**Hand-over note: gas flow controller for furnace and purge lines**

I visited a builder of heat-treatment furnaces and gas mixers. They set nitrogen by hand valve, and the flow drifts whenever the supply pressure moves. They want a thermal gas mass flow controller: one unit in the line that measures the mass flow and holds it at a set value with its own valve. Two reactor builders want the same. Plan for 1,500 a year.

What they need:

- **Flow:** 400 ln/min of dry nitrogen from 5.5 bar absolute to atmosphere, with steady control down to 5% of that.
- **Pressure:** supply up to 10 bar gauge. If power fails it must shut by itself, at any supply pressure.
- **Duty:** continuous, indoors, 0 to 50 °C, IP50.
- **Electrical:** 24 V DC, at most 0.5 A. Setpoint and reading as 4 to 20 mA, plus RS-485, all through one 9-pin D-sub with pins and 4-40 locking posts.
- **Room:** 265 mm long with its pipe fittings, 90 mm high, 40 mm out from the mounting plate. At most 1.0 kg, as the plate is thin.
- **Mounting plate:** two M4 screws from behind, 87 mm apart along the line and 25 mm apart in height.
- **Gas ports:** female G1/2 at both ends on one axis, each with four M4 holes on a 27 mm square. Supplied with fittings: G3/8 male at the inlet; at the outlet, a 3/4 inch tube end with 1-20 UNEF thread.
- **Handling:** a hand pushing sideways on the electronics cover with 100 N must do no harm.
- **Service:** the valve's electrical drive must be replaceable without opening the gas line.

This is a premium instrument. Good control comes before cost, but it isn't laboratory money.

We are a precision machine shop that builds instruments in batches. Only a few pieces can carry tools of their own, and every unit is assembled and calibrated by hand at a bench.

# The design

## What 400 ln/min and 10 bar ask

400 ln/min of nitrogen is 400/60 × 1.25 = 8.3 g/s. From 5.5 bar absolute to atmosphere the valve is choked and passes about 1.28 g/s per mm², so it needs 6.5 mm² of effective opening. Every gas space must bear 10 bar, because the outlet may be closed. The supply allows 24 × 0.5 = 12 W.

## Where the layout is decided

| Choice | Option | At the brief's limits | Result |
|---|---|---|---|
| Measuring | heated sensor across the full bore | Reynolds number 38,000 in a 16 mm bore: turbulent | rejected |
| | laminar element, small heated bypass | about 1,500 in 0.5 mm cells | chosen |
| Valve | plain solenoid | 10 bar on a 6.15 mm seat is 30 N; with its springs it needs about 40 N of pull | rejected |
| | pressure-balanced solenoid | gas force 1 N, springs about 10 N | chosen |
| Balance seal | sliding O-ring | friction spoils small corrections | rejected |
| | metal bellows | no seal friction | chosen |
| Body | one piece | the 8 mm feed is drilled with 159 mm of reach | rejected |
| | two blocks | 20 and 42 mm of reach from the joint | chosen |
| Block metal | stainless steel | about 180 cm³, 1.4 kg | too heavy |
| | aluminium | 0.5 kg | chosen |

The plain solenoid fails on power. Pull rises with the square of current, so four times the pull takes four times the heat in the same coil: about 20 W instead of 5.

The blocks are 35 mm square, 117.5 and 68.5 mm long. Long screws through the corners would cross the flange and mounting holes. Four short M4 screws in wells draw the faces together instead. At 2.5 N m each gives 2.5/(0.2 × 0.004) = 3.1 kN, against 180 N of gas thrust inside the 15 mm O-ring groove. Two 5 mm dowels take the torque of tightening the fittings.

## Splitting the gas evenly

Two screens, 6 mm apart, break up the inlet jet. The gas then passes a foil honeycomb 40 mm long with about 155 mm² of cells. Its sleeve has grooves that collect the pressure before and behind the element and lead it to two taps only 18 mm apart. A 15 mm land, with 0.04 mm of play in the bore, parts them.

The pressure difference drives a small share of gas through two capillaries of 0.25 mm bore and along a channel 2.4 × 1 mm under a thermal flow chip. Both branches are laminar, so the split stays nearly constant. I estimate a 3.5% change over the range, which calibration must take out.

The sensor board itself closes the channel. That saves a window, but makes the board a pressure wall: 10 bar on the 197 mm² inside the oval groove is about 200 N, shared by four M2.5 screws.

## A valve that the gas cannot push

Gas arrives under the seat. A 1.5 mm hole through the poppet leads the same pressure into the armature, around a bellows. The bellows' mean diameter is 6.25 mm and the seat lip's is 6.15 mm. The gas therefore adds only 0.1 N per bar, toward shut. A rod carries the bellows' foot against the fixed pole.

The stroke is 0.75 mm. The lip is drawn 0.1 mm into the rubber, so the clear gap at full lift is 0.65 mm: π × 6 × 0.65 = 12.3 mm². With a discharge coefficient of 0.65 that is 8 mm², or about 490 ln/min.

A flat spring centres the armature's lower end and a PTFE ring the upper, inside a 15 mm bore.

## Pull that follows the current

The armature's nose enters a tapered rim on the pole, which evens the pull over the stroke. The armature stops on the non-magnetic piston with 0.7 mm still open between the pole faces, so it cannot latch.

The coil has 1,820 turns of 0.212 mm wire in a 5.1 × 22.8 mm window, a fill of 0.55. It sits outside a welded tube with a 0.5 mm wall. At 10 bar the tube's hoop stress is 1 × 7.75/0.5 = 16 MPa. Cover, nut, yoke and coil lift off while the tube stays sealed.

## Closing in the electronics

The main board stands upright on two brackets, over the sensor. The housing slides over the plug. Toes hook under the valve block's pad at one end; two screws into an anchor and the two jack posts hold the other.

## Pieces for a batch machine shop

| Pieces | Material | Process | What it asks |
|---|---|---|---|
| Meter body, valve block, valve cover | aluminium 6061-T6 | mill, anodise | round pocket corners, tap run-out |
| Anchor | aluminium 6061-T6 | saw, mill | tap run-out |
| Element sleeve, spacer | aluminium 6061-T6 | turn | close outside diameter on the sleeve |
| Seat, poppet, outlet adapter | stainless 316L | turn from hexagon bar | thread reliefs |
| Inlet adapter | brass C360 | turn from hexagon bar | thread relief |
| Retaining ring, guide tube, balance piston | stainless 316L | turn | thin walls |
| Armature, pole, tube base, bellows collar | stainless 430 | turn, passivate | 0.03 mm play at welds |
| Yoke, flux washer | 11SMnPb30 | turn, zinc plate | plain shapes |
| Bellows | stainless 316L | form from 0.05 mm tube | length set before welding |
| Housing; bypass carrier; bobbin | ABS; PPS-GF40; PBT-GF30 | injection mould | draft |
| Seat seal | FKM | mould into the poppet | clean sealing face |
| Flat spring; brackets | 301; 304 | laser; laser and brake | holes clear of bends |
| Closing spring; winding | 301; copper | coil; wind on the bobbin | – |
| Boards; label | FR4; PET | etch and solder; die cut | – |

The moulded pieces, the bellows and the label need tools of their own; the turned, milled and sheet pieces use standard tools and simple jigs. Bought: honeycomb, screens, capillaries, flow chip, D-sub and jack posts, O-rings, guide ring, dowels, pins, tapes and standard screws, nuts and washers.

## Building it at the bench

1. Weld pole, tube and base. Weld piston, bellows and collar, then these into the armature.
2. Fit closing spring, poppet with flat spring, and guide ring.
3. Into the valve block go seat, armature and tube, then washer, coil, yoke and nut.
4. Join the blocks.
5. Load screens, sleeve and spacer through the inlet; tighten the retaining ring.
6. Add carrier and sensor board and leak-test, then brackets, anchor and main board. Connect both harnesses.
7. Fit housing, valve cover, label and adapters. Calibrate.

## Check against the brief

| Target | Verdict |
|---|---|
| 400 ln/min | to be tested; about 490 calculated |
| Control down to 5% | to be tested after calibration |
| 10 bar gauge | to be tested; the sensor board is the wall to watch |
| Shuts without power | to be tested; about 4 N of spring force estimated, plus 0.1 N per bar |
| Continuous duty, 0 to 50 °C, IP50 | to be tested |
| 24 V, 0.5 A | not shown yet: 0.25 A is specified, but the winding is about 65 Ω cold and takes 24/65 = 0.37 A, or 0.40 A at 0 °C; the circuit must hold it to the 0.35 A its leads allow for, and its own draw is to be added |
| 4 to 20 mA, RS-485 | to be tested with the circuit |
| D-sub and posts | met: nine pins, two 4-40 UNC posts |
| 265 × 90 × 40 mm | met: 237 × 80 × 35 mm |
| 1.0 kg | open: 0.9 kg is specified, but the pieces add up to about 0.95 kg; the margin is thin, so the first unit is to be weighed, and if it is over, more must be milled off the blocks |
| Mounting holes, ports, fittings | met: M4 at 87 and 25 mm; G1/2 on one axis, each with M4 on a 27 mm square; G3/8 and 1-20 UNEF ends |
| 100 N push | to be tested |
| Drive replaced with gas line closed | met; the housing also comes off, to unplug the leads |
| Premium, cost second | not costed |
| 1,500 a year, few tools, hand assembly | tools met: 6 of 32 made pieces need their own; the bench hours for 1,500 are to be worked out |

Open points and trade-offs:

- The magnet's margin is thin. With poor iron I estimate 10.9 N of pull against 10 N of springs at full lift. At 10 bar the gas adds 1 N, so full lift may not be reached there, but 400 ln/min then needs less lift. The pull with a hot coil has still to be worked out; if it falls short, the springs need a lower rate.
- Two block screws lie under the housing and a bracket, so parting the blocks means stripping the electronics and recalibrating.
- The fine cells and capillaries need a filter upstream. The unit's own screens are too coarse, so the buyer must be asked to fit one.
- The wetted materials suit dry nitrogen, not corrosive gas.

design.py (build123d, millimetres) builds the pieces and their assembly, and ends with product, the parts list, where each made piece names the folder of its shop programs. Its other words: bodies: what moves as one, the first standing still; joins: how the copies of a body hold; joints: a tree, each at 0 in the pose drawn; after: joints that move first; flexible: thin and springy; stops: copies that meet at the end of a range; springs: their two ends; order: each copy with the way it comes from, and how far; show: about six seconds of the product at work; along: threaded on before the wire is fixed; bends: pressed aside as the other moves; in_place: wound, tied or threaded where it sits; yearly: how many are made in a year; spec: the ratings, loads, sizes and flows of such a product; harnesses: wires and cables with their ends, holds and runs, cut to length. Part 1 of 2:

FILE: design.py
"""Thermal gas mass flow controller: G1/2, 400 ln/min of nitrogen, 10 bar, 24 V. The gas flows along +x."""
from collections import namedtuple
from math import radians, sqrt, tan

from build123d import *


Thread = namedtuple("Thread", "d pitch length core drilled", defaults=(0, 0, 0))
UP = (Align.CENTER, Align.CENTER, Align.MIN)
DOWN = (Align.CENTER, Align.CENTER, Align.MAX)
ONWARD = (Align.MIN, Align.CENTER, Align.MIN)
DRAFT, PLAY, M3_CLEAR, M3_SINK = 0.6, 0.04, 3.2, 6.72
GROOVE_W, GROOVE_DEPTH, LEAD_IN = 2, 1.2, 0.4  # O-ring cord of 1.5, squeezed 20%

# Meter body and valve block
SIDE, BODY_L, BLOCK_L, EDGE = 35, 117.5, 68.5, 0.3
AXIS = SIDE / 2
PORT, PORT_MOUTH = Thread(20.955, 1.814, 15, 19, 19), 21.6  # ISO 228 G1/2
FLANGE_TAP, FLANGE_PITCH = Thread(4, 0.7, 7, 3.3, 9.5), 27
FLANGE_HOLES = [(i * FLANGE_PITCH / 2, j * FLANGE_PITCH / 2) for i in (-1, 1) for j in (-1, 1)]
MOUNT_TAP, MOUNTS = Thread(4, 0.7, 6, 3.3, 8), [(15, 30), (102, 5)]  # x and z in the back face

# Face joint between the blocks
JOINT_TAP, JOINT_CLEAR, JOINT_WALL, JOINT_GROOVE = Thread(4, 0.7, 9, 3.3, 10.5), 4.3, 5, 13
JOINT_Z, UPPER_Y, LOWER_Y = 13.5, 4.8, 9.8  # the screws, from the axis
UPPER_WELL, LOWER_WELL, WELL_DEPTH, WELL_R = (17, 21), (30, 11.4), 7.8, 2.1  # for their heads
UPPER_WELL_X, LOWER_WELL_X = BODY_L - JOINT_WALL - UPPER_WELL[0] / 2, JOINT_WALL + LOWER_WELL[0] / 2
UPPER_SCREWS, LOWER_SCREWS = ([(side * y, AXIS + z) for side in (-1, 1)] for y, z in ((UPPER_Y, JOINT_Z), (LOWER_Y, -JOINT_Z)))
DOWEL_D, DOWEL_L, DOWEL_DEPTH, DOWEL_CLEAR = 5, 16, 8.3, 5.1  # two dowels take a spanner's torque
DOWELS = [(side * 12.5, AXIS) for side in (-1, 1)]

# Flow divider, loaded through the inlet port
BORE, STACK_D, STACK_BORE, PLENUM_L = 18.5, 18.3, 16, 10
SENSOR_X, TAP_D, TAP_PITCH, TAP_LEAD = 80, 2, 18, 3
ELEMENT_D, ELEMENT_L, CELL, FOIL = STACK_BORE + 0.1, 40, 0.5, 0.05
SLEEVE_L, SLEEVE_SEAT, SLEEVE_EXIT = 55.5, 49, 15.4
SLEEVE_TAPS = (SLEEVE_SEAT - ELEMENT_L - TAP_LEAD, SLEEVE_SEAT + TAP_LEAD)
SLEEVE_ROOT, SLEEVE_GROOVE_W = 17.7, 3
SLEEVE_GROOVES = [(a - SLEEVE_GROOVE_W / 2, b + SLEEVE_GROOVE_W / 2)
                  for a, b in zip(SLEEVE_TAPS, (SLEEVE_TAPS[1] - TAP_PITCH, SLEEVE_TAPS[1]))]
SLEEVE_X = SENSOR_X + TAP_PITCH / 2 - SLEEVE_TAPS[1]
SCREEN_T, SPACER_L = 0.5, 6
STACK_X, STACK_END = SLEEVE_X - SPACER_L - 2 * SCREEN_T, SLEEVE_X + SLEEVE_L + SCREEN_T
RING_TAP, RING_L, RING_NOSE = PORT._replace(length=27, drilled=STACK_X), 14.5, 8.5
RING_SLOT = (3, 1.5)  # width, depth

# Bypass and sensor
SMALL_TAP, SMALL_Y, SMALL_CLEAR = Thread(2.5, 0.45, 5.9, 2.05, 6.6), 7, 2.7
CARRIER_W, CARRIER_H, CARRIER_EAR = 12, 4.5, 6
LEG_D, LEG_GLAND = 0.85, 6.2
CAPILLARY = (0.79, 0.25, 8)  # outside, bore, length: viscous and entry losses stand as in the element, so the split is even
BYPASS_W, BYPASS_DEPTH, OVAL_W = 2.4, 1, 6.1
SENSOR_BOARD, SENSOR_BOARD_T, SENSOR_WASHER = (28, 20), 2, (6, 2.7, 0.5)

# Housing
HOUSING_X, HOUSING_L, HOUSING_W, HOUSING_H = 45.5, 87, 25, 45
PLUG_END_LEAN, VALVE_END_LEAN, HOUSING_BEVEL = 1, 10, 2
FLUTE_W, FLUTE_PITCH, FLUTE_DEPTH, FLUTE_FLANK = 2.9, 5.3, 0.7, 55
PLAIN_X, PLAIN_L = 7, 14
LABEL_X, LABEL_L, LABEL_W = 45, 38, 18
LABEL_R, LABEL_T = 1, 0.2
WALL, RIBBED_WALL, SLOT_RIB_X = 1.6, 2.4, 56
DUCT_W, DUCT_L, TONGUE_L, TONGUE_WALL = 8, 7, 3, 1.4  # wire way to the coil
TONGUE_LEAN = 5  # the mould's halves shut on each other in the tongue's open end
TONGUE_END = Plane(Pos(HOUSING_L + TONGUE_L, 0, 0) * Rot(0, 90 - TONGUE_LEAN, 0))
UNDERCUT_D, UNDERCUT_RUN, UNDERCUT_DEPTH, UNDERCUT_H = 12, 10, 2.8, 3
TOE_PLAY = 0.15  # the toes hook under the pad and fill its slot
HOUSING_SCREW_PITCH, HOUSING_SCREW_Z = 5.6, 5  # under the plug

# Plug, DE-9 to IEC 60807-3, and main board
PLUG_Z, PLUG_SEAT, PLUG_LAND, PANEL_T = 23.5, 3.2, 12, 1.7
RECESS, WINDOW = (16, 32), (10, 18.6)
PLUG_L, PLUG_W, PLUG_FLANGE = 30.8, 12.5, 0.4
PLUG_FOOT, PLUG_HOLE = 2.5, 9.12
PLUG_PINS = [(1.42 if i % 2 else -1.42, (i - 4) * 2.77 / 2) for i in range(9)]
POST, POST_L, POST_PITCH = Thread(2.845, 0.635, 4, 2.35, 4.4), 4.8, 25  # 4-40 UNC
BOARD_L, BOARD_H, BOARD_T = 63, 37, 1.6
BOARD_SPAN, BOARD_NOTCH, BOARD_STEP = 50, (32, 6), (16, 2.9)
BOARD_X, BOARD_Y = HOUSING_X + PLUG_SEAT + PLUG_FLANGE, -PLUG_W / 2 - BOARD_T
BRACKET_W, BRACKET_T, BRACKET_H, BRACKET_TOE = 14.5, 2.5, 16, 10.5
BRACKET_X, BRACKET_HOLE_Z = 104, PLUG_Z - POST_PITCH / 2
BRACKET_HOLES = [(BOARD_X + PLUG_HOLE + BOARD_SPAN - BRACKET_X, BRACKET_HOLE_Z)]
BRACKET_FEET = [(BODY_L - JOINT_WALL / 2 - BRACKET_X, 0)]
PLUG_BRACKET_W, PLUG_BRACKET_H, PLUG_BRACKET_FEET = 15, 40.5, [(10, -2), (10, SMALL_Y)]
PLUG_BRACKET_HOLES, PIN_WINDOW = [(PLUG_HOLE, BRACKET_HOLE_Z + z) for z in (0, POST_PITCH)], (6.5, 15, 1.5)
BRACKET_SCREWS = [(x0 + x, y) for x0, feet in ((BOARD_X, PLUG_BRACKET_FEET), (BRACKET_X, BRACKET_FEET)) for x, y in feet]
ANCHOR, ANCHOR_Y, ANCHOR_TAP = (15, 15.4, 5), 2.5, Thread(2.5, 0.45, 6.5, 2.05, 7.5)  # takes the housing's screws
ANCHOR_X, ANCHOR_STEP, ANCHOR_SINK = RIBBED_WALL + 0.13 - PLUG_SEAT - PLUG_FLANGE, 0.7, (4.8, 3.2)

# Pad and valve cover
PAD_X, PAD_L, PAD_TOP = 15.5, 38, 42
COVER_H, COVER_WALL, COVER_R, COVER_EDGE = 38, 1.5, 0.8, 0.4
COVER_L = PAD_L + COVER_WALL
COVER_TAP, COVER_SCREW_PITCH, COVER_SCREW_Z = Thread(3, 0.5, 5.5, 2.5, 7), 25, 40.3
DECK, DECK_PLAY, POCKET_R = 44, 0.15, 4.2

# Valve chamber and seat
VALVE_X, ORIFICE, LIP_D, STROKE = 37.5, 5.2, 6.3, 0.75  # the orifice flares to 6 at the lip
TUBE_TAP, TUBE_SEAT_D, LEDGE = Thread(24, 1, 7, 23, 8.5), 22, 31
CHAMBER_D, FLOOR, PASSAGE_D = 18, 23, 8
FEED_Z, FEED_END = 12.5, VALVE_X + 4
EXIT_Z, EXIT_END = 22.8, VALVE_X + 6.5
SEAT_TAP, SEAT_STUB = Thread(8, 0.75, 7.8, 7.25, 10), 6.5
SEAT_HEX, SEAT_HEX_H, SEAT_H = 12, 2.8, 4.6
SEAT_GLAND, SEAT_RELIEF = (10.6, 0.75), (6.8, 1.5)  # diameter, length

# Moving parts of the valve
POPPET_HEX, POPPET_H, POPPET_STUD, HUB_D, HUB_H = 10, 3.5, 8, 8, 0.5
POPPET_RELIEF = (3.9, 1.5, 3)  # diameter, from, to
POPPET_TAP, STUD_GLAND, STUD_MOUTH = Thread(5, 0.8, 10.5, 4.2, 11), (5.5, 3), 5.8
SEAL_D, SEAL_T = 8, 1
FLAT_D, FLAT_T = TUBE_SEAT_D - PLAY, 0.15
ARM_R, ARM_PITCH, ARM_SLOT = 5.8, 1.8, 0.6
ARMATURE_D, ARMATURE_L, NOSE_D, NOSE_L = 14.5, 29, 12.5, 1.5
ARMATURE_FLATS = (13, 4.5)  # across, length
GUIDE_ROOT, GUIDE_W, GUIDE_Z = 13, 2, 24  # the ring's split vents the room above the armature

# Pressure balance: the bellows' mean diameter is 0.1 over the lip's, so the gas adds 0.1 N a bar toward the seat
BELLOWS_D, BELLOWS_BORE, BELLOWS_L = 7.5, 5, 17
BALANCE_BORE, BALANCE_HOLE = 8, 1.5
COLLAR_D, COLLAR_BORE, COLLAR_T, COLLAR_SPIGOT = 8.5, 3.6, 1.5, 0.6
PISTON_FOOT, THIMBLE_D, THIMBLE_L, ROD_D, ROD_SOCKET = 1, 4.5, 10, 3, 1.5
SPRING_D, SPRING_WIRE, SPRING_L, SPRING_POCKET = 3, 0.4, 10, 3.2
SPRING_Z, BELLOWS_Z = POPPET_STUD - FLAT_T, ARMATURE_L - COLLAR_T - BELLOWS_L
PISTON_Z = BELLOWS_Z - PISTON_FOOT
BALANCE_FLOOR = PISTON_Z - STROKE  # it stops on the piston's foot, which is not magnetic

# Pressure tube and magnet
BASE_Z = LEDGE + FLAT_T
BASE_H, BASE_THREAD_Z, BASE_GROOVE_Z, BASE_RECESS = 13, 8.9, 2.3, 1
SPANNER_D, SPANNER_DEPTH, SPANNER_PITCH = 2, 3, 19.5
TUBE_BORE, TUBE_D, TUBE_FOOT, TUBE_L, WELD_PLAY = 15, 16, 11.5, 23.5, 0.03
POLE_FACE = ARMATURE_L + STROKE + 0.7  # iron never meets iron
PISTON_L = POLE_FACE + ROD_SOCKET - PISTON_Z
POLE_RIM, POLE_PLUG = 1.4, TUBE_FOOT + TUBE_L - POLE_FACE
RIM_GAP, RIM_TIP, RIM_TAPER = 0.2, 0.6, 0.6
STEM_D, STEM_THREAD, STEM_RELIEF, STEM_STUD = 8, Thread(6, 0.75), (4.9, 1.2), 3.8
YOKE_D, YOKE_BORE, YOKE_H, YOKE_TOP = 31.2, 29.2, 28.3, 2.2
YOKE_SLOT, WASHER_T, WASHER_CHAMFER = (6, 5), 2.5, 0.7
COIL_Z = BASE_Z + BASE_H + WASHER_T
NUT_Z = COIL_Z + YOKE_H - BASE_Z - POLE_FACE
POLE_SHOULDER, STEM_END = NUT_Z - YOKE_TOP - 0.2, NUT_Z - 0.6

# Coil
BOBBIN_H, BOBBIN_D, LOWER_CHEEK, UPPER_CHEEK, CHEEK_SLOPE = 25.3, 28.9, 1.4, 1.1, 0.15
BARREL_D, WINDING_D, WIRE_D, WRAP_T = 18.1, 28.3, 0.212, 0.15
CHEEK_R = 0.45  # half the barrel's wall
WINDING_H = BOBBIN_H - LOWER_CHEEK - UPPER_CHEEK
LUG_W, LUG_L, LUG_DROP, WIRE_GROOVE = 5.6, 3, 4, (2, 0.5)
PIN_R, PIN_D, PIN_HOLE, PIN_L, PIN_PITCH, PIN_DROP = 17.6, 0.8, 0.85, 12, 2.5, 8.7
PIN_WRAP_D, PIN_WRAP_H = 1.4, 1.2  # five turns with their solder

# Adapters, measured from the port face
STUB, ADAPTER_BORE, STUB_RELIEF = 11, 14, (18.4, 2.8)
TAPER, GAUGE_Z = 1 / 16, -1.5  # ISO 7 R1/2: the taper wedges the tape in the parallel port
OUTLET_HEX, OUTLET_HEX_Z, OUTLET_L = 27, (8.5, 18.5), 30
UNION_D, UNION_PITCH, UNION_FROM, UNION_NOSE = 25.4, 1.27, 21.5, (23.6, 2)
SOCKET_D, CONE_D, CONE_ANGLE = 19.2, 22, 20
SOCKET_DEPTH = 14.5
INLET_L, TAPE_D, TAPE_L = 21, 22.4, 2.8
INLET_HEX, INLET_HEX_Z, INLET_BORE = 22, (6.4, 11.4), 11
NIPPLE_D, NIPPLE_PITCH, NIPPLE_RELIEF = 16.662, 1.337, (14.7, 2)  # ISO 228 G3/8


def half_section(*points):
    """The face that a turned piece is revolved from, given as (diameter, z) corners."""
    with BuildSketch(Plane.XZ) as sketch:
        Polygon(*[(d / 2, z) for d, z in points], align=None)
    return sketch.sketch


def groove(root, z0, z1):
    revolve(half_section((root, z0), (2 * root, z0), (2 * root, z1), (root, z1)), Axis.Z, mode=Mode.SUBTRACT)


def tapped(thread):
    CounterBoreHole(thread.core / 2, thread.d / 2, thread.length, thread.drilled)


def lead_in(bore):
    """A 30 degree cone that eases an O-ring into its bore."""
    Cone(bore / 2, bore / 2 + LEAD_IN, LEAD_IN / tan(radians(30)), align=DOWN, mode=Mode.SUBTRACT)


def hexagon(flats, z0, z1):
    """Spanner flats with their corners skimmed, and chamfered at 30 degrees."""
    face, crest = flats - 0.2, round(1.12 * flats, 1)
    drop = (crest - face) / 2 * tan(radians(30))
    with BuildPart() as part:
        with BuildSketch(Plane.XY.offset(z0)):
            RegularPolygon(flats / sqrt(3), 6)
        extrude(amount=z1 - z0)
        revolve(half_section((0, z0), (face, z0), (crest, z0 + drop), (crest, z1 - drop), (face, z1), (0, z1)),
                Axis.Z, mode=Mode.INTERSECT)
    return part.part


def ring(outside, inside, height):
    with BuildPart() as part:
        Cylinder(outside / 2, height, align=UP)
        Hole(inside / 2)
    return part.part


def end_face(x, way, z=AXIS):
    return Plane((x, 0, z), x_dir=(0, 1, 0), z_dir=(way, 0, 0))


def on_end(x, way, spots):
    return Locations(*[Pos(0, y, 0) * end_face(x, way, z).location for y, z in spots])


def port(face):
    """A G1/2 port with its four flange holes."""
    with Locations(face):
        tapped(PORT)
        CounterSinkHole(PORT.core / 2, PORT_MOUTH / 2, PORT.length, 90)
        with Locations(*FLANGE_HOLES):
            tapped(FLANGE_TAP)


def make_meter_body():
    with BuildPart() as part:
        Box(BODY_L, SIDE, SIDE, align=ONWARD)
        chamfer(part.edges().filter_by(Plane.YZ), EDGE)
        port(end_face(0, -1))
        with Locations(end_face(0, -1)):
            tapped(RING_TAP)
            CounterBoreHole(STACK_BORE / 2, BORE / 2, STACK_END, STACK_END + PLENUM_L)
        with Locations(end_face(BODY_L, 1, FEED_Z)):
            Hole(PASSAGE_D / 2, BODY_L - STACK_END - PLENUM_L / 2)
        with BuildSketch(Plane((UPPER_WELL_X, 0, SIDE))):  # the housing covers this well
            RectangleRounded(*UPPER_WELL, WELL_R)
        extrude(amount=-WELL_DEPTH, mode=Mode.SUBTRACT)
        with on_end(BODY_L, 1, UPPER_SCREWS):
            Hole(JOINT_CLEAR / 2, JOINT_WALL)
        with on_end(BODY_L, 1, LOWER_SCREWS):
            tapped(JOINT_TAP)
        with on_end(BODY_L, 1, DOWELS):
            CounterBoreHole(DOWEL_D / 2 - 0.1, DOWEL_D / 2, DOWEL_DEPTH, DOWEL_DEPTH + 1)
        with Locations((SENSOR_X, 0, SIDE)):
            with GridLocations(TAP_PITCH, 0, 2, 1):
                Hole(TAP_D / 2, AXIS)
            with GridLocations(TAP_PITCH, 2 * SMALL_Y, 2, 2):
                tapped(SMALL_TAP)
        with Locations(*[(x, y, SIDE) for x, y in BRACKET_SCREWS]):
            tapped(SMALL_TAP)
        with Locations(*[Plane((x, SIDE / 2, z), z_dir=(0, 1, 0)) for x, z in MOUNTS]):
            tapped(MOUNT_TAP)
    return part.part


def make_valve_block():
    with BuildPart() as part:
        Box(BLOCK_L, SIDE, SIDE, align=ONWARD)
        chamfer(part.edges().filter_by(Plane.YZ), EDGE)
        with Locations((PAD_X, 0, 0)):
            Box(PAD_L, SIDE, PAD_TOP, align=ONWARD)
        with BuildSketch(Plane.XY.offset(PAD_TOP)):  # the deck locates the cover
            with Locations((PAD_X + PAD_L, 0)):
                RectangleRounded(PAD_L - COVER_WALL - DECK_PLAY, SIDE - 2 * (COVER_WALL + DECK_PLAY), POCKET_R,
                                 align=(Align.MAX, Align.CENTER))
        extrude(amount=DECK - PAD_TOP)
        with BuildSketch(Plane((PAD_X, 0, SIDE))):
            RectangleRounded(2 * DUCT_L, DUCT_W, 3)
        extrude(amount=DECK - SIDE, mode=Mode.SUBTRACT)
        with BuildSketch(Plane((PAD_X + UNDERCUT_DEPTH - UNDERCUT_D / 2, 0, SIDE))):
            SlotCenterToCenter(UNDERCUT_RUN, UNDERCUT_D, rotation=90)
        extrude(amount=UNDERCUT_H, mode=Mode.SUBTRACT)
        with BuildSketch(Plane((LOWER_WELL_X, 0, 0))), GridLocations(0, 2 * LOWER_Y, 1, 2):
            RectangleRounded(*LOWER_WELL, WELL_R)
        extrude(amount=WELL_DEPTH, mode=Mode.SUBTRACT)
        with on_end(0, -1, LOWER_SCREWS):
            Hole(JOINT_CLEAR / 2, JOINT_WALL)
        with on_end(0, -1, UPPER_SCREWS):
            tapped(JOINT_TAP)
        with on_end(0, -1, DOWELS):
            Hole(DOWEL_CLEAR / 2, DOWEL_DEPTH)
        with BuildSketch(end_face(0, 1, FEED_Z)):
            Circle((JOINT_GROOVE + GROOVE_W) / 2)
            Circle((JOINT_GROOVE - GROOVE_W) / 2, mode=Mode.SUBTRACT)
        extrude(amount=GROOVE_DEPTH, mode=Mode.SUBTRACT)
        port(end_face(BLOCK_L, 1))
        with Locations((VALVE_X, 0, DECK)):
            tapped(TUBE_TAP)
            CounterBoreHole(CHAMBER_D / 2, TUBE_SEAT_D / 2, DECK - LEDGE, DECK - FLOOR)
        with Locations((VALVE_X, 0, DECK - TUBE_TAP.drilled)):
            lead_in(TUBE_SEAT_D)
        with Locations((VALVE_X, 0, FLOOR)):
            tapped(SEAT_TAP)
            Hole(SEAT_GLAND[0] / 2, SEAT_GLAND[1])
        with Locations(end_face(FEED_END, -1, FEED_Z), end_face(EXIT_END, 1, EXIT_Z)):
            Cylinder(PASSAGE_D / 2, BLOCK_L, align=UP, mode=Mode.SUBTRACT)
        with Locations(end_face(PAD_X + PAD_L, 1, COVER_SCREW_Z)), GridLocations(COVER_SCREW_PITCH, 0, 2, 1):
            tapped(COVER_TAP)
    return part.part


def make_valve_cover():
    with BuildPart() as part:
        with BuildSketch(Plane.XY.offset(SIDE - PAD_TOP)):
            RectangleRounded(COVER_L, SIDE, COVER_R)
        extrude(amount=COVER_H + PAD_TOP - SIDE)
        chamfer(part.edges().group_by(Axis.Z)[-1], COVER_EDGE)
        with Locations((-COVER_WALL, 0, 0)):  # the outlet wall runs on as a tab
            Box(COVER_L, SIDE, PAD_TOP - SIDE, align=DOWN, mode=Mode.SUBTRACT)
        with BuildSketch():
            RectangleRounded(COVER_L - 2 * COVER_WALL, SIDE - 2 * COVER_WALL, POCKET_R)
        extrude(amount=COVER_H - COVER_WALL, mode=Mode.SUBTRACT)
        with Locations(end_face(COVER_L / 2, 1, COVER_SCREW_Z - PAD_TOP)), GridLocations(COVER_SCREW_PITCH, 0, 2, 1):
            Hole(M3_CLEAR / 2, 2 * COVER_WALL)
    return part.part


def housing_form(ends, sides, tongue):
    """The drafted shape with its tongue, set in by these walls; the outermost one is fluted."""
    top, front = HOUSING_H - ends, HOUSING_L - ends
    with BuildPart() as part:
        with BuildSketch():
            Rectangle(3 * HOUSING_L, HOUSING_W - 2 * sides)
        extrude(amount=HOUSING_H, taper=DRAFT)
        with BuildSketch(Plane.XZ):
            Polygon((ends, 0), (front, 0), (front - top * tan(radians(VALVE_END_LEAN)), top),
                    (ends + top * tan(radians(PLUG_END_LEAN)), top), align=None)
        extrude(amount=HOUSING_W, both=True, mode=Mode.INTERSECT)
        chamfer(part.edges().group_by(Axis.Z)[-1].sort_by(Axis.X)[-1], HOUSING_BEVEL)
        fillet(part.edges().filter_by(Axis.Y).sort_by(Axis.Z)[2:], 0.8)
        fillet([e for e in part.edges() if e.center().Z > 1 and abs(e.center().Y) > 1], 0.5)
        if not ends:
            add(housing_flutes(), mode=Mode.SUBTRACT)
        with BuildSketch(Plane((HOUSING_L + TONGUE_L + tongue, 0, 0))):
            Rectangle(3 * TONGUE_L, DUCT_W - 0.4 - 2 * tongue, align=(Align.MAX, Align.CENTER))
        extrude(amount=PAD_TOP - SIDE - tongue, taper=2 * DRAFT)
    return part.part


def housing_flutes():
    """Four flutes run up both ends and along the top, broken by a plain field and the label's recess."""
    with BuildPart() as part:
        for start in (Rot(0, PLUG_END_LEAN, 0) * Rot(0, 0, -90), Pos(0, 0, HOUSING_H) * Rot(0, 90, 0) * Rot(0, 0, -90),
                      Pos(HOUSING_L, 0, 0) * Rot(0, -VALVE_END_LEAN, 0) * Rot(0, 0, 90)):
            with BuildSketch(start), GridLocations(FLUTE_PITCH, 0, 4, 1):
                Trapezoid(FLUTE_W, FLUTE_DEPTH, FLUTE_FLANK, align=(Align.CENTER, Align.MIN))
            extrude(amount=HOUSING_L, both=True)
        with Locations((PLAIN_X, 0, 0)):
            Box(PLAIN_L, HOUSING_W, HOUSING_H, align=ONWARD, mode=Mode.SUBTRACT)
        Box(PLAIN_X, HOUSING_W, PLUG_Z - RECESS[1] / 2, align=UP, mode=Mode.SUBTRACT)  # plain under the screws
        with Locations((LABEL_X, 0, HOUSING_H)):
            Box(LABEL_L + 1, LABEL_W + 1, FLUTE_DEPTH, align=DOWN)
    return part.part


def make_housing():
    with BuildPart() as part:
        add(housing_form(0, 0, 0))
        with BuildSketch(Plane((BODY_L + PAD_X + UNDERCUT_DEPTH - UNDERCUT_D / 2 - HOUSING_X, 0, 0))):
            SlotCenterToCenter(UNDERCUT_RUN, UNDERCUT_D - 4 * TOE_PLAY, rotation=90)
        extrude(amount=UNDERCUT_H - TOE_PLAY, taper=1)
        add(housing_form(RIBBED_WALL, WALL, TONGUE_WALL), mode=Mode.SUBTRACT)
        split(bisect_by=TONGUE_END, keep=Keep.BOTTOM)
        with BuildSketch(Plane((SLOT_RIB_X, BOARD_Y + BOARD_T / 2, HOUSING_H - RIBBED_WALL))):  # slot for the board
            with GridLocations(0, BOARD_T + 1.3, 1, 2):
                Rectangle(10, 1)
        extrude(amount=-3, taper=1)
        with Locations((PLUG_SEAT - PANEL_T, 0, PLUG_Z - RECESS[1] / 2)):  # flat seat for the plug's flange
            Box(PANEL_T, PLUG_LAND, HOUSING_H - WALL - PLUG_Z + RECESS[1] / 2, align=ONWARD)
        with BuildSketch(end_face(PLUG_SEAT - PANEL_T, -1, PLUG_Z)):
            RectangleRounded(*RECESS, 1)
        extrude(amount=PLUG_SEAT, mode=Mode.SUBTRACT)
        with BuildSketch(end_face(0, 1, PLUG_Z)):
            RectangleRounded(*WINDOW, 2)
            with GridLocations(0, POST_PITCH, 1, 2):
                Circle(M3_CLEAR / 2)
        extrude(amount=PLUG_SEAT, mode=Mode.SUBTRACT)
        with Locations(end_face(0, -1, HOUSING_SCREW_Z)), GridLocations(HOUSING_SCREW_PITCH, 0, 2, 1):
            Hole(SMALL_CLEAR / 2, PLUG_SEAT)
    return part.part


def make_label():
    with BuildPart() as part:
        with BuildSketch():
            RectangleRounded(LABEL_L, LABEL_W, LABEL_R)
        extrude(amount=LABEL_T)
    return part.part


def on_taper(z):
    return PORT.d + (z - GAUGE_Z) * TAPER, z


def port_stub(flats, hex_z):
    """The R1/2 male end and hexagon of both adapters. Past the gauge plane lie 5 mm or more of thread, with flat crests."""
    neck, relief = STUB_RELIEF
    revolve(half_section((0, -STUB), (neck - 0.4, -STUB), on_taper(1.3 - STUB), on_taper(GAUGE_Z), (PORT.d, hex_z[0]),
                         (0, hex_z[0])), Axis.Z)
    groove(neck, hex_z[0] - relief, hex_z[0])
    add(hexagon(flats, *hex_z))


def make_outlet_adapter():
    nose_d, nose_l = UNION_NOSE
    cone_z = OUTLET_L - (CONE_D - SOCKET_D) / 2 / tan(radians(CONE_ANGLE))
    with BuildPart() as part:
        port_stub(OUTLET_HEX, OUTLET_HEX_Z)
        revolve(half_section((0, OUTLET_HEX_Z[1]), (UNION_D, OUTLET_HEX_Z[1]), (UNION_D, OUTLET_L - nose_l - 0.6),
                             (nose_d, OUTLET_L - nose_l), (nose_d, OUTLET_L), (0, OUTLET_L)), Axis.Z)
        revolve(half_section((0, OUTLET_L - SOCKET_DEPTH), (SOCKET_D, OUTLET_L - SOCKET_DEPTH), (SOCKET_D, cone_z),
                             (CONE_D, OUTLET_L), (0, OUTLET_L)), Axis.Z, mode=Mode.SUBTRACT)
        Hole(ADAPTER_BORE / 2)
    return part.part


def make_inlet_adapter():
    (neck, relief), shoulder = NIPPLE_RELIEF, INLET_HEX_Z[1]
    with BuildPart() as part:
        port_stub(INLET_HEX, INLET_HEX_Z)
        revolve(half_section((0, shoulder), (NIPPLE_D, shoulder), (NIPPLE_D, INLET_L - 1), (neck, INLET_L),
                             (0, INLET_L)), Axis.Z)
        groove(neck, shoulder, shoulder + relief)
        Hole(INLET_BORE / 2)
    return part.part


def make_element_sleeve():
    """Grooves lead the mean pressures before and behind the element to the taps; a close land parts them."""
    with BuildPart() as part:
        Cylinder((BORE - PLAY) / 2, SLEEVE_L, align=UP)
        chamfer(part.edges().sort_by(Axis.Z)[-1], EDGE)
        with Locations(Rot(180, 0, 0)):
            CounterBoreHole(SLEEVE_EXIT / 2, STACK_BORE / 2, SLEEVE_SEAT)
            CounterSinkHole(STACK_BORE / 2, STACK_BORE / 2 + 0.15, 1, 30)
        for span in SLEEVE_GROOVES:
            groove(SLEEVE_ROOT, *span)
        with Locations(*[Pos(0, 0, z) * Rot(0, 0, angle) * Rot(90, 0, 0) for z in SLEEVE_TAPS for angle in (-45, 45)]):
            Hole(TAP_D / 2)
    return part.part


def make_spacer():
    """It parts the two screens that break up the inlet's jet."""
    return ring(STACK_D, STACK_BORE, SPACER_L)


def make_retaining_ring():
    nose = STACK_D - 0.2
    with BuildPart() as part:
        revolve(half_section((STACK_BORE, 0), (nose, 0), (nose, RING_NOSE - 1.4), (RING_TAP.d, RING_NOSE),
                             (RING_TAP.d, RING_L), (STACK_BORE, RING_L)), Axis.Z)
        with Locations((0, 0, RING_L - RING_SLOT[1])):
            Box(RING_SLOT[0], SIDE, RING_SLOT[1], align=UP, mode=Mode.SUBTRACT)
    return part.part


def make_bypass_carrier():
    with BuildPart() as part:
        with BuildSketch() as plan:
            SlotCenterToCenter(TAP_PITCH, CARRIER_W)
            with GridLocations(TAP_PITCH, 0, 2, 1):
                SlotCenterToCenter(2 * SMALL_Y, CARRIER_EAR, rotation=90)
            fillet(plan.vertices().filter_by(lambda v: 1 < abs(v.Y) < SMALL_Y - 0.5), 0.8)
        extrude(amount=CARRIER_H, taper=1)
        with BuildSketch(Plane.XY.offset(CARRIER_H)):
            SlotCenterToCenter(TAP_PITCH, OVAL_W + GROOVE_W)
            SlotCenterToCenter(TAP_PITCH, OVAL_W - GROOVE_W, mode=Mode.SUBTRACT)
        extrude(amount=-GROOVE_DEPTH, mode=Mode.SUBTRACT)
        with BuildSketch(Plane.XY.offset(CARRIER_H)):  # measuring channel
            SlotCenterToCenter(TAP_PITCH, BYPASS_W)
        extrude(amount=-BYPASS_DEPTH, mode=Mode.SUBTRACT)
        with BuildSketch():  # cored from below
            RectangleRounded(8.5, 8.5, 1)
        extrude(amount=1.3, mode=Mode.SUBTRACT)
        with Locations(Rot(180, 0, 0)), GridLocations(TAP_PITCH, 0, 2, 1):  # seats of the capillaries and O-ring glands
            CounterBoreHole(LEG_D / 2, LEG_GLAND / 2, GROOVE_DEPTH)
        with GridLocations(TAP_PITCH, 2 * SMALL_Y, 2, 2):
            Hole(SMALL_CLEAR / 2)
    return part.part


def make_sensor_board():
    with BuildPart() as part:
        Box(*SENSOR_BOARD, SENSOR_BOARD_T, align=UP)
        with GridLocations(TAP_PITCH, 2 * SMALL_Y, 2, 2):
            Hole(SMALL_CLEAR / 2)
    return part.part


def make_main_board():
    """The origin is the middle of the plug's edge."""
    with BuildPart() as part:
        with BuildSketch():
            Rectangle(BOARD_L, BOARD_H, align=(Align.MAX, Align.CENTER))
            with Locations((BOARD_X - SENSOR_X, -BOARD_H / 2)):  # it bridges the sensor
                RectangleRounded(BOARD_NOTCH[0], 2 * BOARD_NOTCH[1], 1, mode=Mode.SUBTRACT)
            with Locations((0, -BOARD_H / 2)):  # and passes over the anchor
                Rectangle(*BOARD_STEP, align=(Align.MAX, Align.MIN), mode=Mode.SUBTRACT)
        extrude(amount=BOARD_T)
        with Locations((-PLUG_HOLE, 0)):
            with Locations((0, POST_PITCH / 2), (0, -POST_PITCH / 2), (-BOARD_SPAN, -POST_PITCH / 2)):
                Hole(M3_CLEAR / 2)
            with Locations(*PLUG_PINS):
                Hole(0.5)
    return part.part


def angle_bracket(width, height, holes, feet):
    back = BOARD_Y - BRACKET_T
    with BuildPart() as part:
        with BuildSketch(Plane.YZ) as side:
            Polygon((back, 0), (BRACKET_TOE, 0), (BRACKET_TOE, BRACKET_T), (BOARD_Y, BRACKET_T), (BOARD_Y, height),
                    (back, height), align=None)
            fillet(side.vertices().sort_by_distance((BOARD_Y, BRACKET_T))[0], BRACKET_T)
            fillet(side.vertices().sort_by_distance((back, 0))[0], 2 * BRACKET_T)
        extrude(amount=width, dir=(1, 0, 0))
        with Locations(*feet):
            Hole(SMALL_CLEAR / 2)
        with Locations(*[Plane((x, back, z), z_dir=(0, -1, 0)) for x, z in holes]):
            CounterSinkHole(M3_CLEAR / 2, M3_SINK / 2, counter_sink_angle=90)
    return part.part


def make_plug_bracket():
    with BuildPart() as part:
        add(angle_bracket(PLUG_BRACKET_W, PLUG_BRACKET_H, PLUG_BRACKET_HOLES, PLUG_BRACKET_FEET))
        with BuildSketch(Plane.XZ), Locations((PLUG_HOLE, PLUG_Z)):  # clears the plug's solder pins
            RectangleRounded(*PIN_WINDOW)
        extrude(amount=HOUSING_W, mode=Mode.SUBTRACT)
    return part.part


def make_bracket():
    return angle_bracket(BRACKET_W, BRACKET_H, BRACKET_HOLES, BRACKET_FEET)


def make_anchor():
    """It lies on the plug bracket's foot, under the same screws."""
    with BuildPart() as part:
        with Locations((ANCHOR_X, ANCHOR_Y, BRACKET_T)):
            Box(*ANCHOR, align=ONWARD)
            with Locations((ANCHOR_TAP.drilled, 0, ANCHOR[2] - ANCHOR_STEP)):  # room for a socket on the plug's nut
                Box(*ANCHOR, align=ONWARD, mode=Mode.SUBTRACT)
        with Locations(*[(x, y, BRACKET_T + ANCHOR[2]) for x, y in PLUG_BRACKET_FEET]):
            CounterBoreHole(SMALL_CLEAR / 2, ANCHOR_SINK[0] / 2, ANCHOR_SINK[1])
        with Locations(end_face(ANCHOR_X, -1, HOUSING_SCREW_Z)), GridLocations(HOUSING_SCREW_PITCH, 0, 2, 1):
            tapped(ANCHOR_TAP)
    return part.part


def make_seat():
    neck, relief = SEAT_RELIEF
    with BuildPart() as part:
        revolve(half_section((0, -SEAT_STUB), (neck, -SEAT_STUB), (SEAT_TAP.d, 0.6 - SEAT_STUB),
                             (SEAT_TAP.d, SEAT_HEX_H), (LIP_D, SEAT_H), (0, SEAT_H)), Axis.Z)
        groove(neck, -relief, 0)
        add(hexagon(SEAT_HEX, 0, SEAT_HEX_H))
        Hole(ORIFICE / 2)
        with Locations((0, 0, SEAT_H)):
            lead_in(ORIFICE)
    return part.part


def make_poppet():
    """Its plain pilot centres the flat spring on the armature."""
    (neck, land, run_out), tip, pilot = POPPET_RELIEF, POPPET_H + POPPET_STUD, STUD_GLAND[0] - PLAY
    with BuildPart() as part:
        revolve(half_section((0, 0), (HUB_D, 0), (HUB_D, POPPET_H), (pilot, POPPET_H), (pilot, POPPET_H + land),
                             (POPPET_TAP.d, POPPET_H + land), (POPPET_TAP.d, tip - 0.6), (neck, tip), (0, tip)), Axis.Z)
        groove(neck, POPPET_H + land, POPPET_H + run_out)
        add(hexagon(POPPET_HEX, 0, POPPET_H - HUB_H))
        Hole(SEAL_D / 2, SEAL_T)
        Hole(BALANCE_HOLE / 2)
    return part.part


def make_seat_seal():
    return ring(SEAL_D, BALANCE_HOLE, SEAL_T)


def make_balance_piston():
    """Its foot closes the bellows and its rod bears on the pole, so the inlet gas presses the armature down as the seat lifts it."""
    rod, cuff = ROD_D - 0.1, BELLOWS_BORE - WELD_PLAY
    with BuildPart() as part:
        revolve(half_section((0, 0), (BELLOWS_D, 0), (BELLOWS_D, PISTON_FOOT), (cuff, PISTON_FOOT),
                             (cuff, PISTON_FOOT + COLLAR_SPIGOT), (THIMBLE_D, PISTON_FOOT + COLLAR_SPIGOT), (THIMBLE_D, THIMBLE_L),
                             (rod, THIMBLE_L + 1), (rod, PISTON_L - 0.5), (rod - 1, PISTON_L), (0, PISTON_L)), Axis.Z)
        Hole(SPRING_POCKET / 2, SPRING_Z + SPRING_L - PISTON_Z)
    return part.part


def make_bellows():
    """The inlet gas is outside it, so it cannot squirm."""
    return ring(BELLOWS_D, BELLOWS_BORE, BELLOWS_L)


def make_bellows_collar():
    with BuildPart() as part:
        Cylinder((COLLAR_D - WELD_PLAY) / 2, COLLAR_T, align=UP)
        Cylinder((BELLOWS_BORE - WELD_PLAY) / 2, COLLAR_SPIGOT, align=DOWN)
        Hole(COLLAR_BORE / 2)
    return part.part


def make_flat_spring():
    """Three spiral arms centre the armature's lower end without friction."""
    with BuildLine() as spiral:
        first = CenterArc((ARM_PITCH / sqrt(3), 0), ARM_R, -150, 120)
        JernArc(first @ 1, first % 1, ARM_R + ARM_PITCH, 120)
    with BuildPart() as part:
        with BuildSketch():
            Circle(FLAT_D / 2)
            with PolarLocations(0, 3):
                SlotArc(spiral.wire(), ARM_SLOT, mode=Mode.SUBTRACT)
        extrude(amount=FLAT_T)
        Hole((STUD_GLAND[0] - PLAY / 2) / 2)
    return part.part


def make_armature():
    (gland, gland_l), (flats, flats_l) = STUD_GLAND, ARMATURE_FLATS
    with BuildPart() as part:
        revolve(half_section((0, 0), (HUB_D, 0), (HUB_D + 1, HUB_H), (ARMATURE_D, HUB_H), (ARMATURE_D, ARMATURE_L - NOSE_L),
                             (NOSE_D, ARMATURE_L - NOSE_L), (NOSE_D, ARMATURE_L), (0, ARMATURE_L)), Axis.Z)
        groove(GUIDE_ROOT, GUIDE_Z, GUIDE_Z + GUIDE_W)
        with Locations(Rot(180, 0, 0)):
            tapped(POPPET_TAP)
            Hole(gland / 2 - 0.1, gland_l + 0.5)
            CounterSinkHole(gland / 2, STUD_MOUTH / 2, gland_l, 60)
        with Locations((0, 0, ARMATURE_L)):
            CounterBoreHole(BALANCE_BORE / 2, COLLAR_D / 2, COLLAR_T, ARMATURE_L - BALANCE_FLOOR)
        with PolarLocations(flats / 2, 2, 90):  # for a spanner
            Box(flats, flats, flats_l, align=ONWARD, mode=Mode.SUBTRACT)
    return part.part


def make_tube_base():
    """It is the flux sleeve as well, and leads the field from the washer into the armature."""
    land, socket = TUBE_SEAT_D - PLAY, TUBE_D + WELD_PLAY
    with BuildPart() as part:
        revolve(half_section(
            (CHAMBER_D, 0), (land - 0.6, 0), (land, 0.3), (land, BASE_THREAD_Z - 1), (TUBE_TAP.d, BASE_THREAD_Z),
            (TUBE_TAP.d, BASE_H), (socket, BASE_H), (socket, TUBE_FOOT), (TUBE_BORE, TUBE_FOOT),
            (TUBE_BORE, BASE_RECESS + EDGE), (TUBE_BORE + 2 * EDGE, BASE_RECESS), (CHAMBER_D - 1, BASE_RECESS)), Axis.Z)
        groove(TUBE_SEAT_D - 2 * GROOVE_DEPTH, BASE_GROOVE_Z - GROOVE_W / 2, BASE_GROOVE_Z + GROOVE_W / 2)
        with Locations((0, 0, BASE_H)), GridLocations(0, SPANNER_PITCH, 1, 2):
            Hole(SPANNER_D / 2, SPANNER_DEPTH)
    return part.part


def make_guide_tube():
    return ring(TUBE_D, TUBE_BORE, TUBE_L)


def make_pole():
    """The armature's nose dips into the tapered rim, which evens the pull over the stroke."""
    plug, mouth, stem = TUBE_BORE - WELD_PLAY, NOSE_D + 2 * RIM_GAP, STEM_D - 2 * PLAY
    (neck, relief), top = STEM_RELIEF, STEM_END + STEM_STUD
    with BuildPart() as part:
        revolve(half_section((0, 0), (mouth, 0), (mouth, -POLE_RIM), (mouth + 2 * RIM_TIP, -POLE_RIM),
                             (plug, RIM_TAPER - POLE_RIM), (plug, POLE_PLUG), (TUBE_D, POLE_PLUG), (TUBE_D, POLE_SHOULDER),
                             (stem, POLE_SHOULDER), (stem, STEM_END), (STEM_THREAD.d, STEM_END), (STEM_THREAD.d, top - EDGE),
                             (neck, top), (0, top)), Axis.Z)
        groove(neck, STEM_END, STEM_END + relief)
        Hole(ROD_D / 2, ROD_SOCKET)
    return part.part


def make_yoke():
    with BuildPart() as part:
        Cylinder(YOKE_D / 2, YOKE_H, align=UP)
        chamfer(part.edges().sort_by(Axis.Z)[-1], 0.5)
        with Locations(Rot(180, 0, 0)):
            CounterBoreHole(STEM_D / 2, YOKE_BORE / 2, YOKE_H - YOKE_TOP)
        with BuildSketch(end_face(0, -1, 0)):  # for the bobbin's lug
            SlotOverall(2 * YOKE_SLOT[1], YOKE_SLOT[0], rotation=90)
        extrude(amount=YOKE_D, mode=Mode.SUBTRACT)
    return part.part


def make_flux_washer():
    """The nut clamps it between yoke and tube base; its chamfer clears the tube's weld."""
    with BuildPart() as part:
        add(ring(YOKE_D, TUBE_D + 0.2, WASHER_T))
        chamfer(part.edges().filter_by(GeomType.CIRCLE).sort_by(SortBy.RADIUS)[:2], WASHER_CHAMFER)
    return part.part


def make_bobbin():
    """Its lug carries the pins out through the yoke, and hangs in the block's wire way, which keys both."""
    waist, rim, top = TUBE_D + 0.2, LOWER_CHEEK - CHEEK_SLOPE, BOBBIN_H - UPPER_CHEEK
    mouth, (groove_w, groove_depth) = waist + BOBBIN_H * tan(radians(DRAFT)), WIRE_GROOVE
    with BuildPart() as part:
        revolve(half_section((mouth, 0), (BOBBIN_D, 0), (BOBBIN_D, rim), (BARREL_D, LOWER_CHEEK), (BARREL_D, top),
                             (BOBBIN_D, top + CHEEK_SLOPE), (BOBBIN_D, BOBBIN_H), (mouth, BOBBIN_H), (waist, BOBBIN_H / 2)), Axis.Z)
        mouths, roots = part.edges().filter_by(GeomType.CIRCLE).group_by(SortBy.RADIUS)[1:3]
        fillet(mouths + roots, CHEEK_R)
        with Locations((-PIN_R - LUG_L / 2, 0, 0)):
            Box(2 * LUG_L, LUG_W, rim, align=ONWARD)
        with BuildSketch(Plane.XZ):  # the wire's start passes under the winding
            with Locations((-BARREL_D / 2 - 0.1, LOWER_CHEEK - groove_depth)):
                RectangleRounded(PIN_R, LOWER_CHEEK, CHEEK_R, align=(Align.MAX, Align.MIN))
        extrude(amount=groove_w / 2, both=True, mode=Mode.SUBTRACT)
        with BuildSketch(Plane((-PIN_R, 0, 0))):
            Rectangle(LUG_L, LUG_W)
        extrude(amount=-LUG_DROP, taper=1)
        with Locations((-PIN_R, 0, 0)), GridLocations(0, PIN_PITCH, 1, 2):
            Hole(PIN_HOLE / 2)
    return part.part


def make_winding():
    with BuildPart() as part:
        add(ring(WINDING_D, BARREL_D, WINDING_H))
        fillet(part.edges().filter_by(GeomType.CIRCLE).group_by(SortBy.RADIUS)[0], CHEEK_R)
        for side, start in ((1, BARREL_D / 2 + EDGE), (-1, WINDING_D / 2 - 1)):  # its two ends run out to the pins
            with Locations((WIRE_D - PIN_R, side * (PIN_PITCH - PIN_D - WIRE_D) / 2, 0.05 - WIRE_D)):
                Box(PIN_R - WIRE_D - start, WIRE_D, WIRE_D, align=ONWARD)
        with Locations((-PIN_R, 0, -WIRE_D / 2)), GridLocations(0, PIN_PITCH, 1, 2):  # and are wrapped round them
            Cylinder(PIN_WRAP_D / 2, PIN_WRAP_H, align=UP)
            Cylinder(PIN_D / 2, PIN_WRAP_H, align=UP, mode=Mode.SUBTRACT)
    return part.part


def make_closing_spring():
    return ring(SPRING_D, SPRING_D - 2 * SPRING_WIRE, SPRING_L)


# Bought parts

def make_o_ring(bore, cord):
    with BuildPart() as part:
        Torus((bore + cord) / 2, cord / 2)
    return part.part


def make_oval_o_ring(cord):
    with BuildSketch() as oval:
        SlotCenterToCenter(TAP_PITCH, OVAL_W)
    with BuildPart() as part:
        with BuildSketch(oval.wire() ^ 0):
            Circle(cord / 2)
        sweep(path=oval.wire())
    return part.part


def make_laminar_element():
    """Foil honeycomb in its wrap. The cells are 80 widths long, and their Reynolds number is 1500 at the rated flow."""
    with BuildPart() as part:
        with BuildSketch():
            Circle(ELEMENT_D / 2)
            cells = [p for p in HexLocations((CELL + FOIL) / 2, 37, 33) if p.position.length < (STACK_BORE - CELL) / 2 - FOIL]
            with Locations(*cells):
                RegularPolygon(CELL / 2, 6, major_radius=False, mode=Mode.SUBTRACT)
        extrude(amount=ELEMENT_L)
    return part.part


def make_capillary():
    return ring(*CAPILLARY)


def make_coil_wrap():
    return ring(WINDING_D + 2 * WRAP_T, WINDING_D, WINDING_H - 0.1)


def make_coil_pin():
    with BuildPart() as part:
        Cylinder(PIN_D / 2, PIN_L, align=UP)
    return part.part

def make_sensor_washer():
    return ring(*SENSOR_WASHER)


def make_dowel():
    with BuildPart() as part:
        Cylinder(DOWEL_D / 2, DOWEL_L, align=UP)
        chamfer(part.edges().filter_by(GeomType.CIRCLE), 0.5)
    return part.part


def key_socket(flats, top, depth):
    with BuildSketch(Plane.XY.offset(top)) as sketch:
        RegularPolygon(flats / 2, 6, major_radius=False)
    extrude(sketch.sketch, -depth, mode=Mode.SUBTRACT)


def make_cap_screw(length, d=2.5, head=4.5, key=2):
    with BuildPart() as part:
        revolve(half_section((0, -length), (d, -length), (d, 0), (head, 0), (head, d), (0, d)), Axis.Z)
        key_socket(key, d, d / 2)
    return part.part


def make_button_screw(length):
    with BuildPart() as part:
        with BuildSketch(Plane.XZ):
            with BuildLine():
                Polyline((1.25, 1.65), (0, 1.65), (0, -length), (1.5, -length), (1.5, 0), (2.85, 0), (2.85, 0.3))
                RadiusArc((1.25, 1.65), (2.85, 0.3), 3)
            make_face()
        revolve(axis=Axis.Z)
        key_socket(2, 1.65, 1.1)
    return part.part


def make_sunk_screw(length):
    with BuildPart() as part:
        revolve(half_section((0, -length), (3, -length), (3, (3 - M3_SINK) / 2), (M3_SINK, 0), (0, 0)), Axis.Z)
        key_socket(2, 0, 1.1)
    return part.part


def make_lock_nut():
    with BuildPart() as part:
        add(hexagon(5.5, 0, 2.4))
        Cylinder(2.5, 4, align=UP)
        Hole(1.5)
    return part.part


def make_coil_nut():
    with BuildPart() as part:
        add(hexagon(10, 0, 3))
        Hole(STEM_THREAD.d / 2)
    return part.part


def make_guide_ring():
    with BuildPart() as part:
        add(ring(TUBE_BORE - PLAY, GUIDE_ROOT, GUIDE_W))
        Box(TUBE_BORE, 1, GUIDE_W, align=ONWARD, mode=Mode.SUBTRACT)
    return part.part


def make_screen():
    with BuildPart() as part:
        Cylinder(STACK_D / 2, SCREEN_T)
        with Locations(*[p for p in GridLocations(2.4, 2.4, 6, 6) if p.position.length < 7.2]):
            Box(1.9, 1.9, SCREEN_T, mode=Mode.SUBTRACT)
    return part.part


def make_tape():
    """Only the turns that stand out of the port; the tape runs on between the threads"""
    with BuildPart() as part:
        revolve(half_section((PORT.d, (PORT.d - PORT_MOUTH) / 2), (TAPE_D, (TAPE_D - PORT_MOUTH) / 2),
                             (TAPE_D, TAPE_L / 2), (PORT_MOUTH, TAPE_L), (PORT.d, TAPE_L)), Axis.Z)
    return part.part


def make_flow_chip():
    with BuildPart() as part:
        Box(1.5, 1.5, 0.4, align=DOWN)
    return part.part


def make_plug():
    """Right-angle DE-9 with pins; the origin lies on the board's edge."""
    front = end_face(PLUG_FLANGE, 1, PLUG_W / 2)
    with BuildPart() as part:
        for depth, width, height in ((12.3, PLUG_L, PLUG_FOOT), (12.3, 17, 10), (5, PLUG_L, PLUG_W)):
            Box(depth, width, height, align=(Align.MAX, Align.CENTER, Align.MIN))
        Box(PLUG_FLANGE, PLUG_L, PLUG_W, align=ONWARD)
        with BuildSketch(front) as shell:
            Trapezoid(18.6, 9.2, 80, rotation=180)
            fillet(shell.vertices(), 2.6)
            offset(amount=-0.4, mode=Mode.SUBTRACT)
            with Locations(*[(along, -row) for row, along in PLUG_PINS]):
                Circle(0.5)
        extrude(amount=5.9)
        with Locations(front), GridLocations(POST_PITCH, 0, 2, 1):
            Hole(POST.d / 2, 5 + PLUG_FLANGE)
        with Locations((-PLUG_HOLE, 0)):
            with GridLocations(0, POST_PITCH, 1, 2):
                Hole(M3_CLEAR / 2)
            with Locations(*PLUG_PINS):
                Cylinder(0.3, 6)
    return part.part


def make_jack_post():
    with BuildPart() as part:
        add(hexagon(4.75, 0, POST_L))
        Cylinder(POST.d / 2, 2 * POST_L)
        with Locations((0, 0, POST_L)):
            Hole(POST.d / 2, POST.length)
    return part.part


if __name__ == "__main__":
    def in_bore(x):
        return Pos(x, 0, AXIS) * Rot(0, 90, 0)

    def in_valve(z):
        return Pos(BODY_L + VALVE_X, 0, z)

    inlet = Pos(0, 0, AXIS) * Rot(0, -90, 0)
    outlet = in_bore(BODY_L + BLOCK_L) * Rot(0, 0, 90)
    joint_screws = [*on_end(BODY_L - JOINT_WALL, -1, UPPER_SCREWS), *on_end(BODY_L + JOINT_WALL, 1, LOWER_SCREWS)]
    sensor = Pos(SENSOR_X, 0, SIDE)
    sensor_screws = [sensor * Pos(0, 0, CARRIER_H + SENSOR_BOARD_T) * p for p in GridLocations(TAP_PITCH, 2 * SMALL_Y, 2, 2)]
    board = Plane((BOARD_X, BOARD_Y, SIDE + PLUG_Z), x_dir=(-1, 0, 0), z_dir=(0, 1, 0)).location
    plug_holes = [board * Pos(-PLUG_HOLE, side * POST_PITCH / 2) for side in (-1, 1)]
    board_hole = board * Pos(-PLUG_HOLE - BOARD_SPAN, -POST_PITCH / 2)
    nuts = [*[place * Pos(0, 0, BOARD_T + PLUG_FOOT) for place in plug_holes], board_hole * Pos(0, 0, BOARD_T)]
    housing_foot = end_face(HOUSING_X + HOUSING_SCREW_Z * tan(radians(PLUG_END_LEAN)), -1, SIDE + HOUSING_SCREW_Z).location
    behind = Pos(0, 0, -BRACKET_T) * Rot(180, 0, 0)
    panel = end_face(HOUSING_X + PLUG_SEAT - PANEL_T, -1, SIDE + PLUG_Z).location
    cover_face = end_face(BODY_L + PAD_X + COVER_L, 1, COVER_SCREW_Z).location
    screen, tape, capillary = make_screen(), make_tape(), make_capillary()
    assembly = Compound(children=[
        Location() * make_meter_body(),  # Meter body-1
        *[in_bore(x + SCREEN_T / 2) * screen for x in (STACK_X, SLEEVE_X - SCREEN_T, STACK_END - SCREEN_T)],  # Screen
        in_bore(STACK_X + SCREEN_T) * make_spacer(),  # Spacer-1
        in_bore(SLEEVE_X) * make_element_sleeve(),  # Element sleeve-1
        in_bore(SLEEVE_X + SLEEVE_SEAT - ELEMENT_L) * make_laminar_element(),  # Laminar element-1
        in_bore(STACK_X) * Rot(180, 0, 0) * make_retaining_ring(),  # Retaining ring-1
        Pos(BODY_L, 0, 0) * make_valve_block(),  # Valve block-1
        end_face(BODY_L + GROOVE_DEPTH / 2, 1, FEED_Z).location * make_o_ring(12, 1.5),  # Joint O-ring-1
        *[place * make_dowel() for place in on_end(BODY_L - DOWEL_L / 2, 1, DOWELS)],  # Dowel
        *[place * make_cap_screw(12, JOINT_TAP.d, 7, 3) for place in joint_screws],  # Block screw
        inlet * make_inlet_adapter(),  # Inlet adapter-1
        outlet * make_outlet_adapter(),  # Outlet adapter-1
        *[place * tape for place in (inlet, outlet)],  # Thread tape
        in_valve(FLOOR - SEAT_GLAND[1] / 2) * make_o_ring(8, 1),  # Seat O-ring-1
        in_valve(FLOOR) * make_seat(),  # Seat-1
        in_valve(LEDGE - POPPET_H) * make_seat_seal(),  # Seat seal-1
        in_valve(LEDGE - POPPET_H) * make_poppet(),  # Poppet-1
        in_valve(LEDGE) * make_flat_spring(),  # Flat spring-1
        in_valve(LEDGE + sum(POPPET_RELIEF[1:]) / 2) * make_o_ring(3.7, 1),  # Poppet O-ring-1
        in_valve(BASE_Z) * make_armature(),  # Armature-1
        in_valve(BASE_Z + GUIDE_Z) * make_guide_ring(),  # Guide ring-1
        in_valve(BASE_Z + SPRING_Z) * make_closing_spring(),  # Closing spring-1
        in_valve(BASE_Z + PISTON_Z) * make_balance_piston(),  # Balance piston-1
        in_valve(BASE_Z + BELLOWS_Z) * make_bellows(),  # Bellows-1
        in_valve(BASE_Z + BELLOWS_Z + BELLOWS_L) * make_bellows_collar(),  # Bellows collar-1
        in_valve(BASE_Z) * make_tube_base(),  # Tube base-1
        in_valve(BASE_Z + TUBE_FOOT) * make_guide_tube(),  # Guide tube-1
        in_valve(BASE_Z + BASE_GROOVE_Z) * make_o_ring(19, 1.5),  # Tube O-ring-1
        in_valve(BASE_Z + POLE_FACE) * make_pole(),  # Pole-1
        in_valve(BASE_Z + BASE_H) * make_flux_washer(),  # Flux washer-1
        in_valve(COIL_Z) * make_bobbin(),  # Bobbin-1
        in_valve(COIL_Z + LOWER_CHEEK) * make_winding(),  # Winding-1
        in_valve(COIL_Z + LOWER_CHEEK + 0.1) * make_coil_wrap(),  # Coil wrap-1
        *[in_valve(COIL_Z - PIN_DROP) * Pos(-PIN_R, side * PIN_PITCH / 2) * make_coil_pin() for side in (-1, 1)],  # Coil pin
        in_valve(COIL_Z + (BOBBIN_H + YOKE_H - YOKE_TOP) / 2) * make_o_ring(TUBE_D + 1, 1),  # Coil O-ring-1
        in_valve(COIL_Z) * make_yoke(),  # Yoke-1
        in_valve(COIL_Z + YOKE_H) * make_coil_nut(),  # Coil nut-1
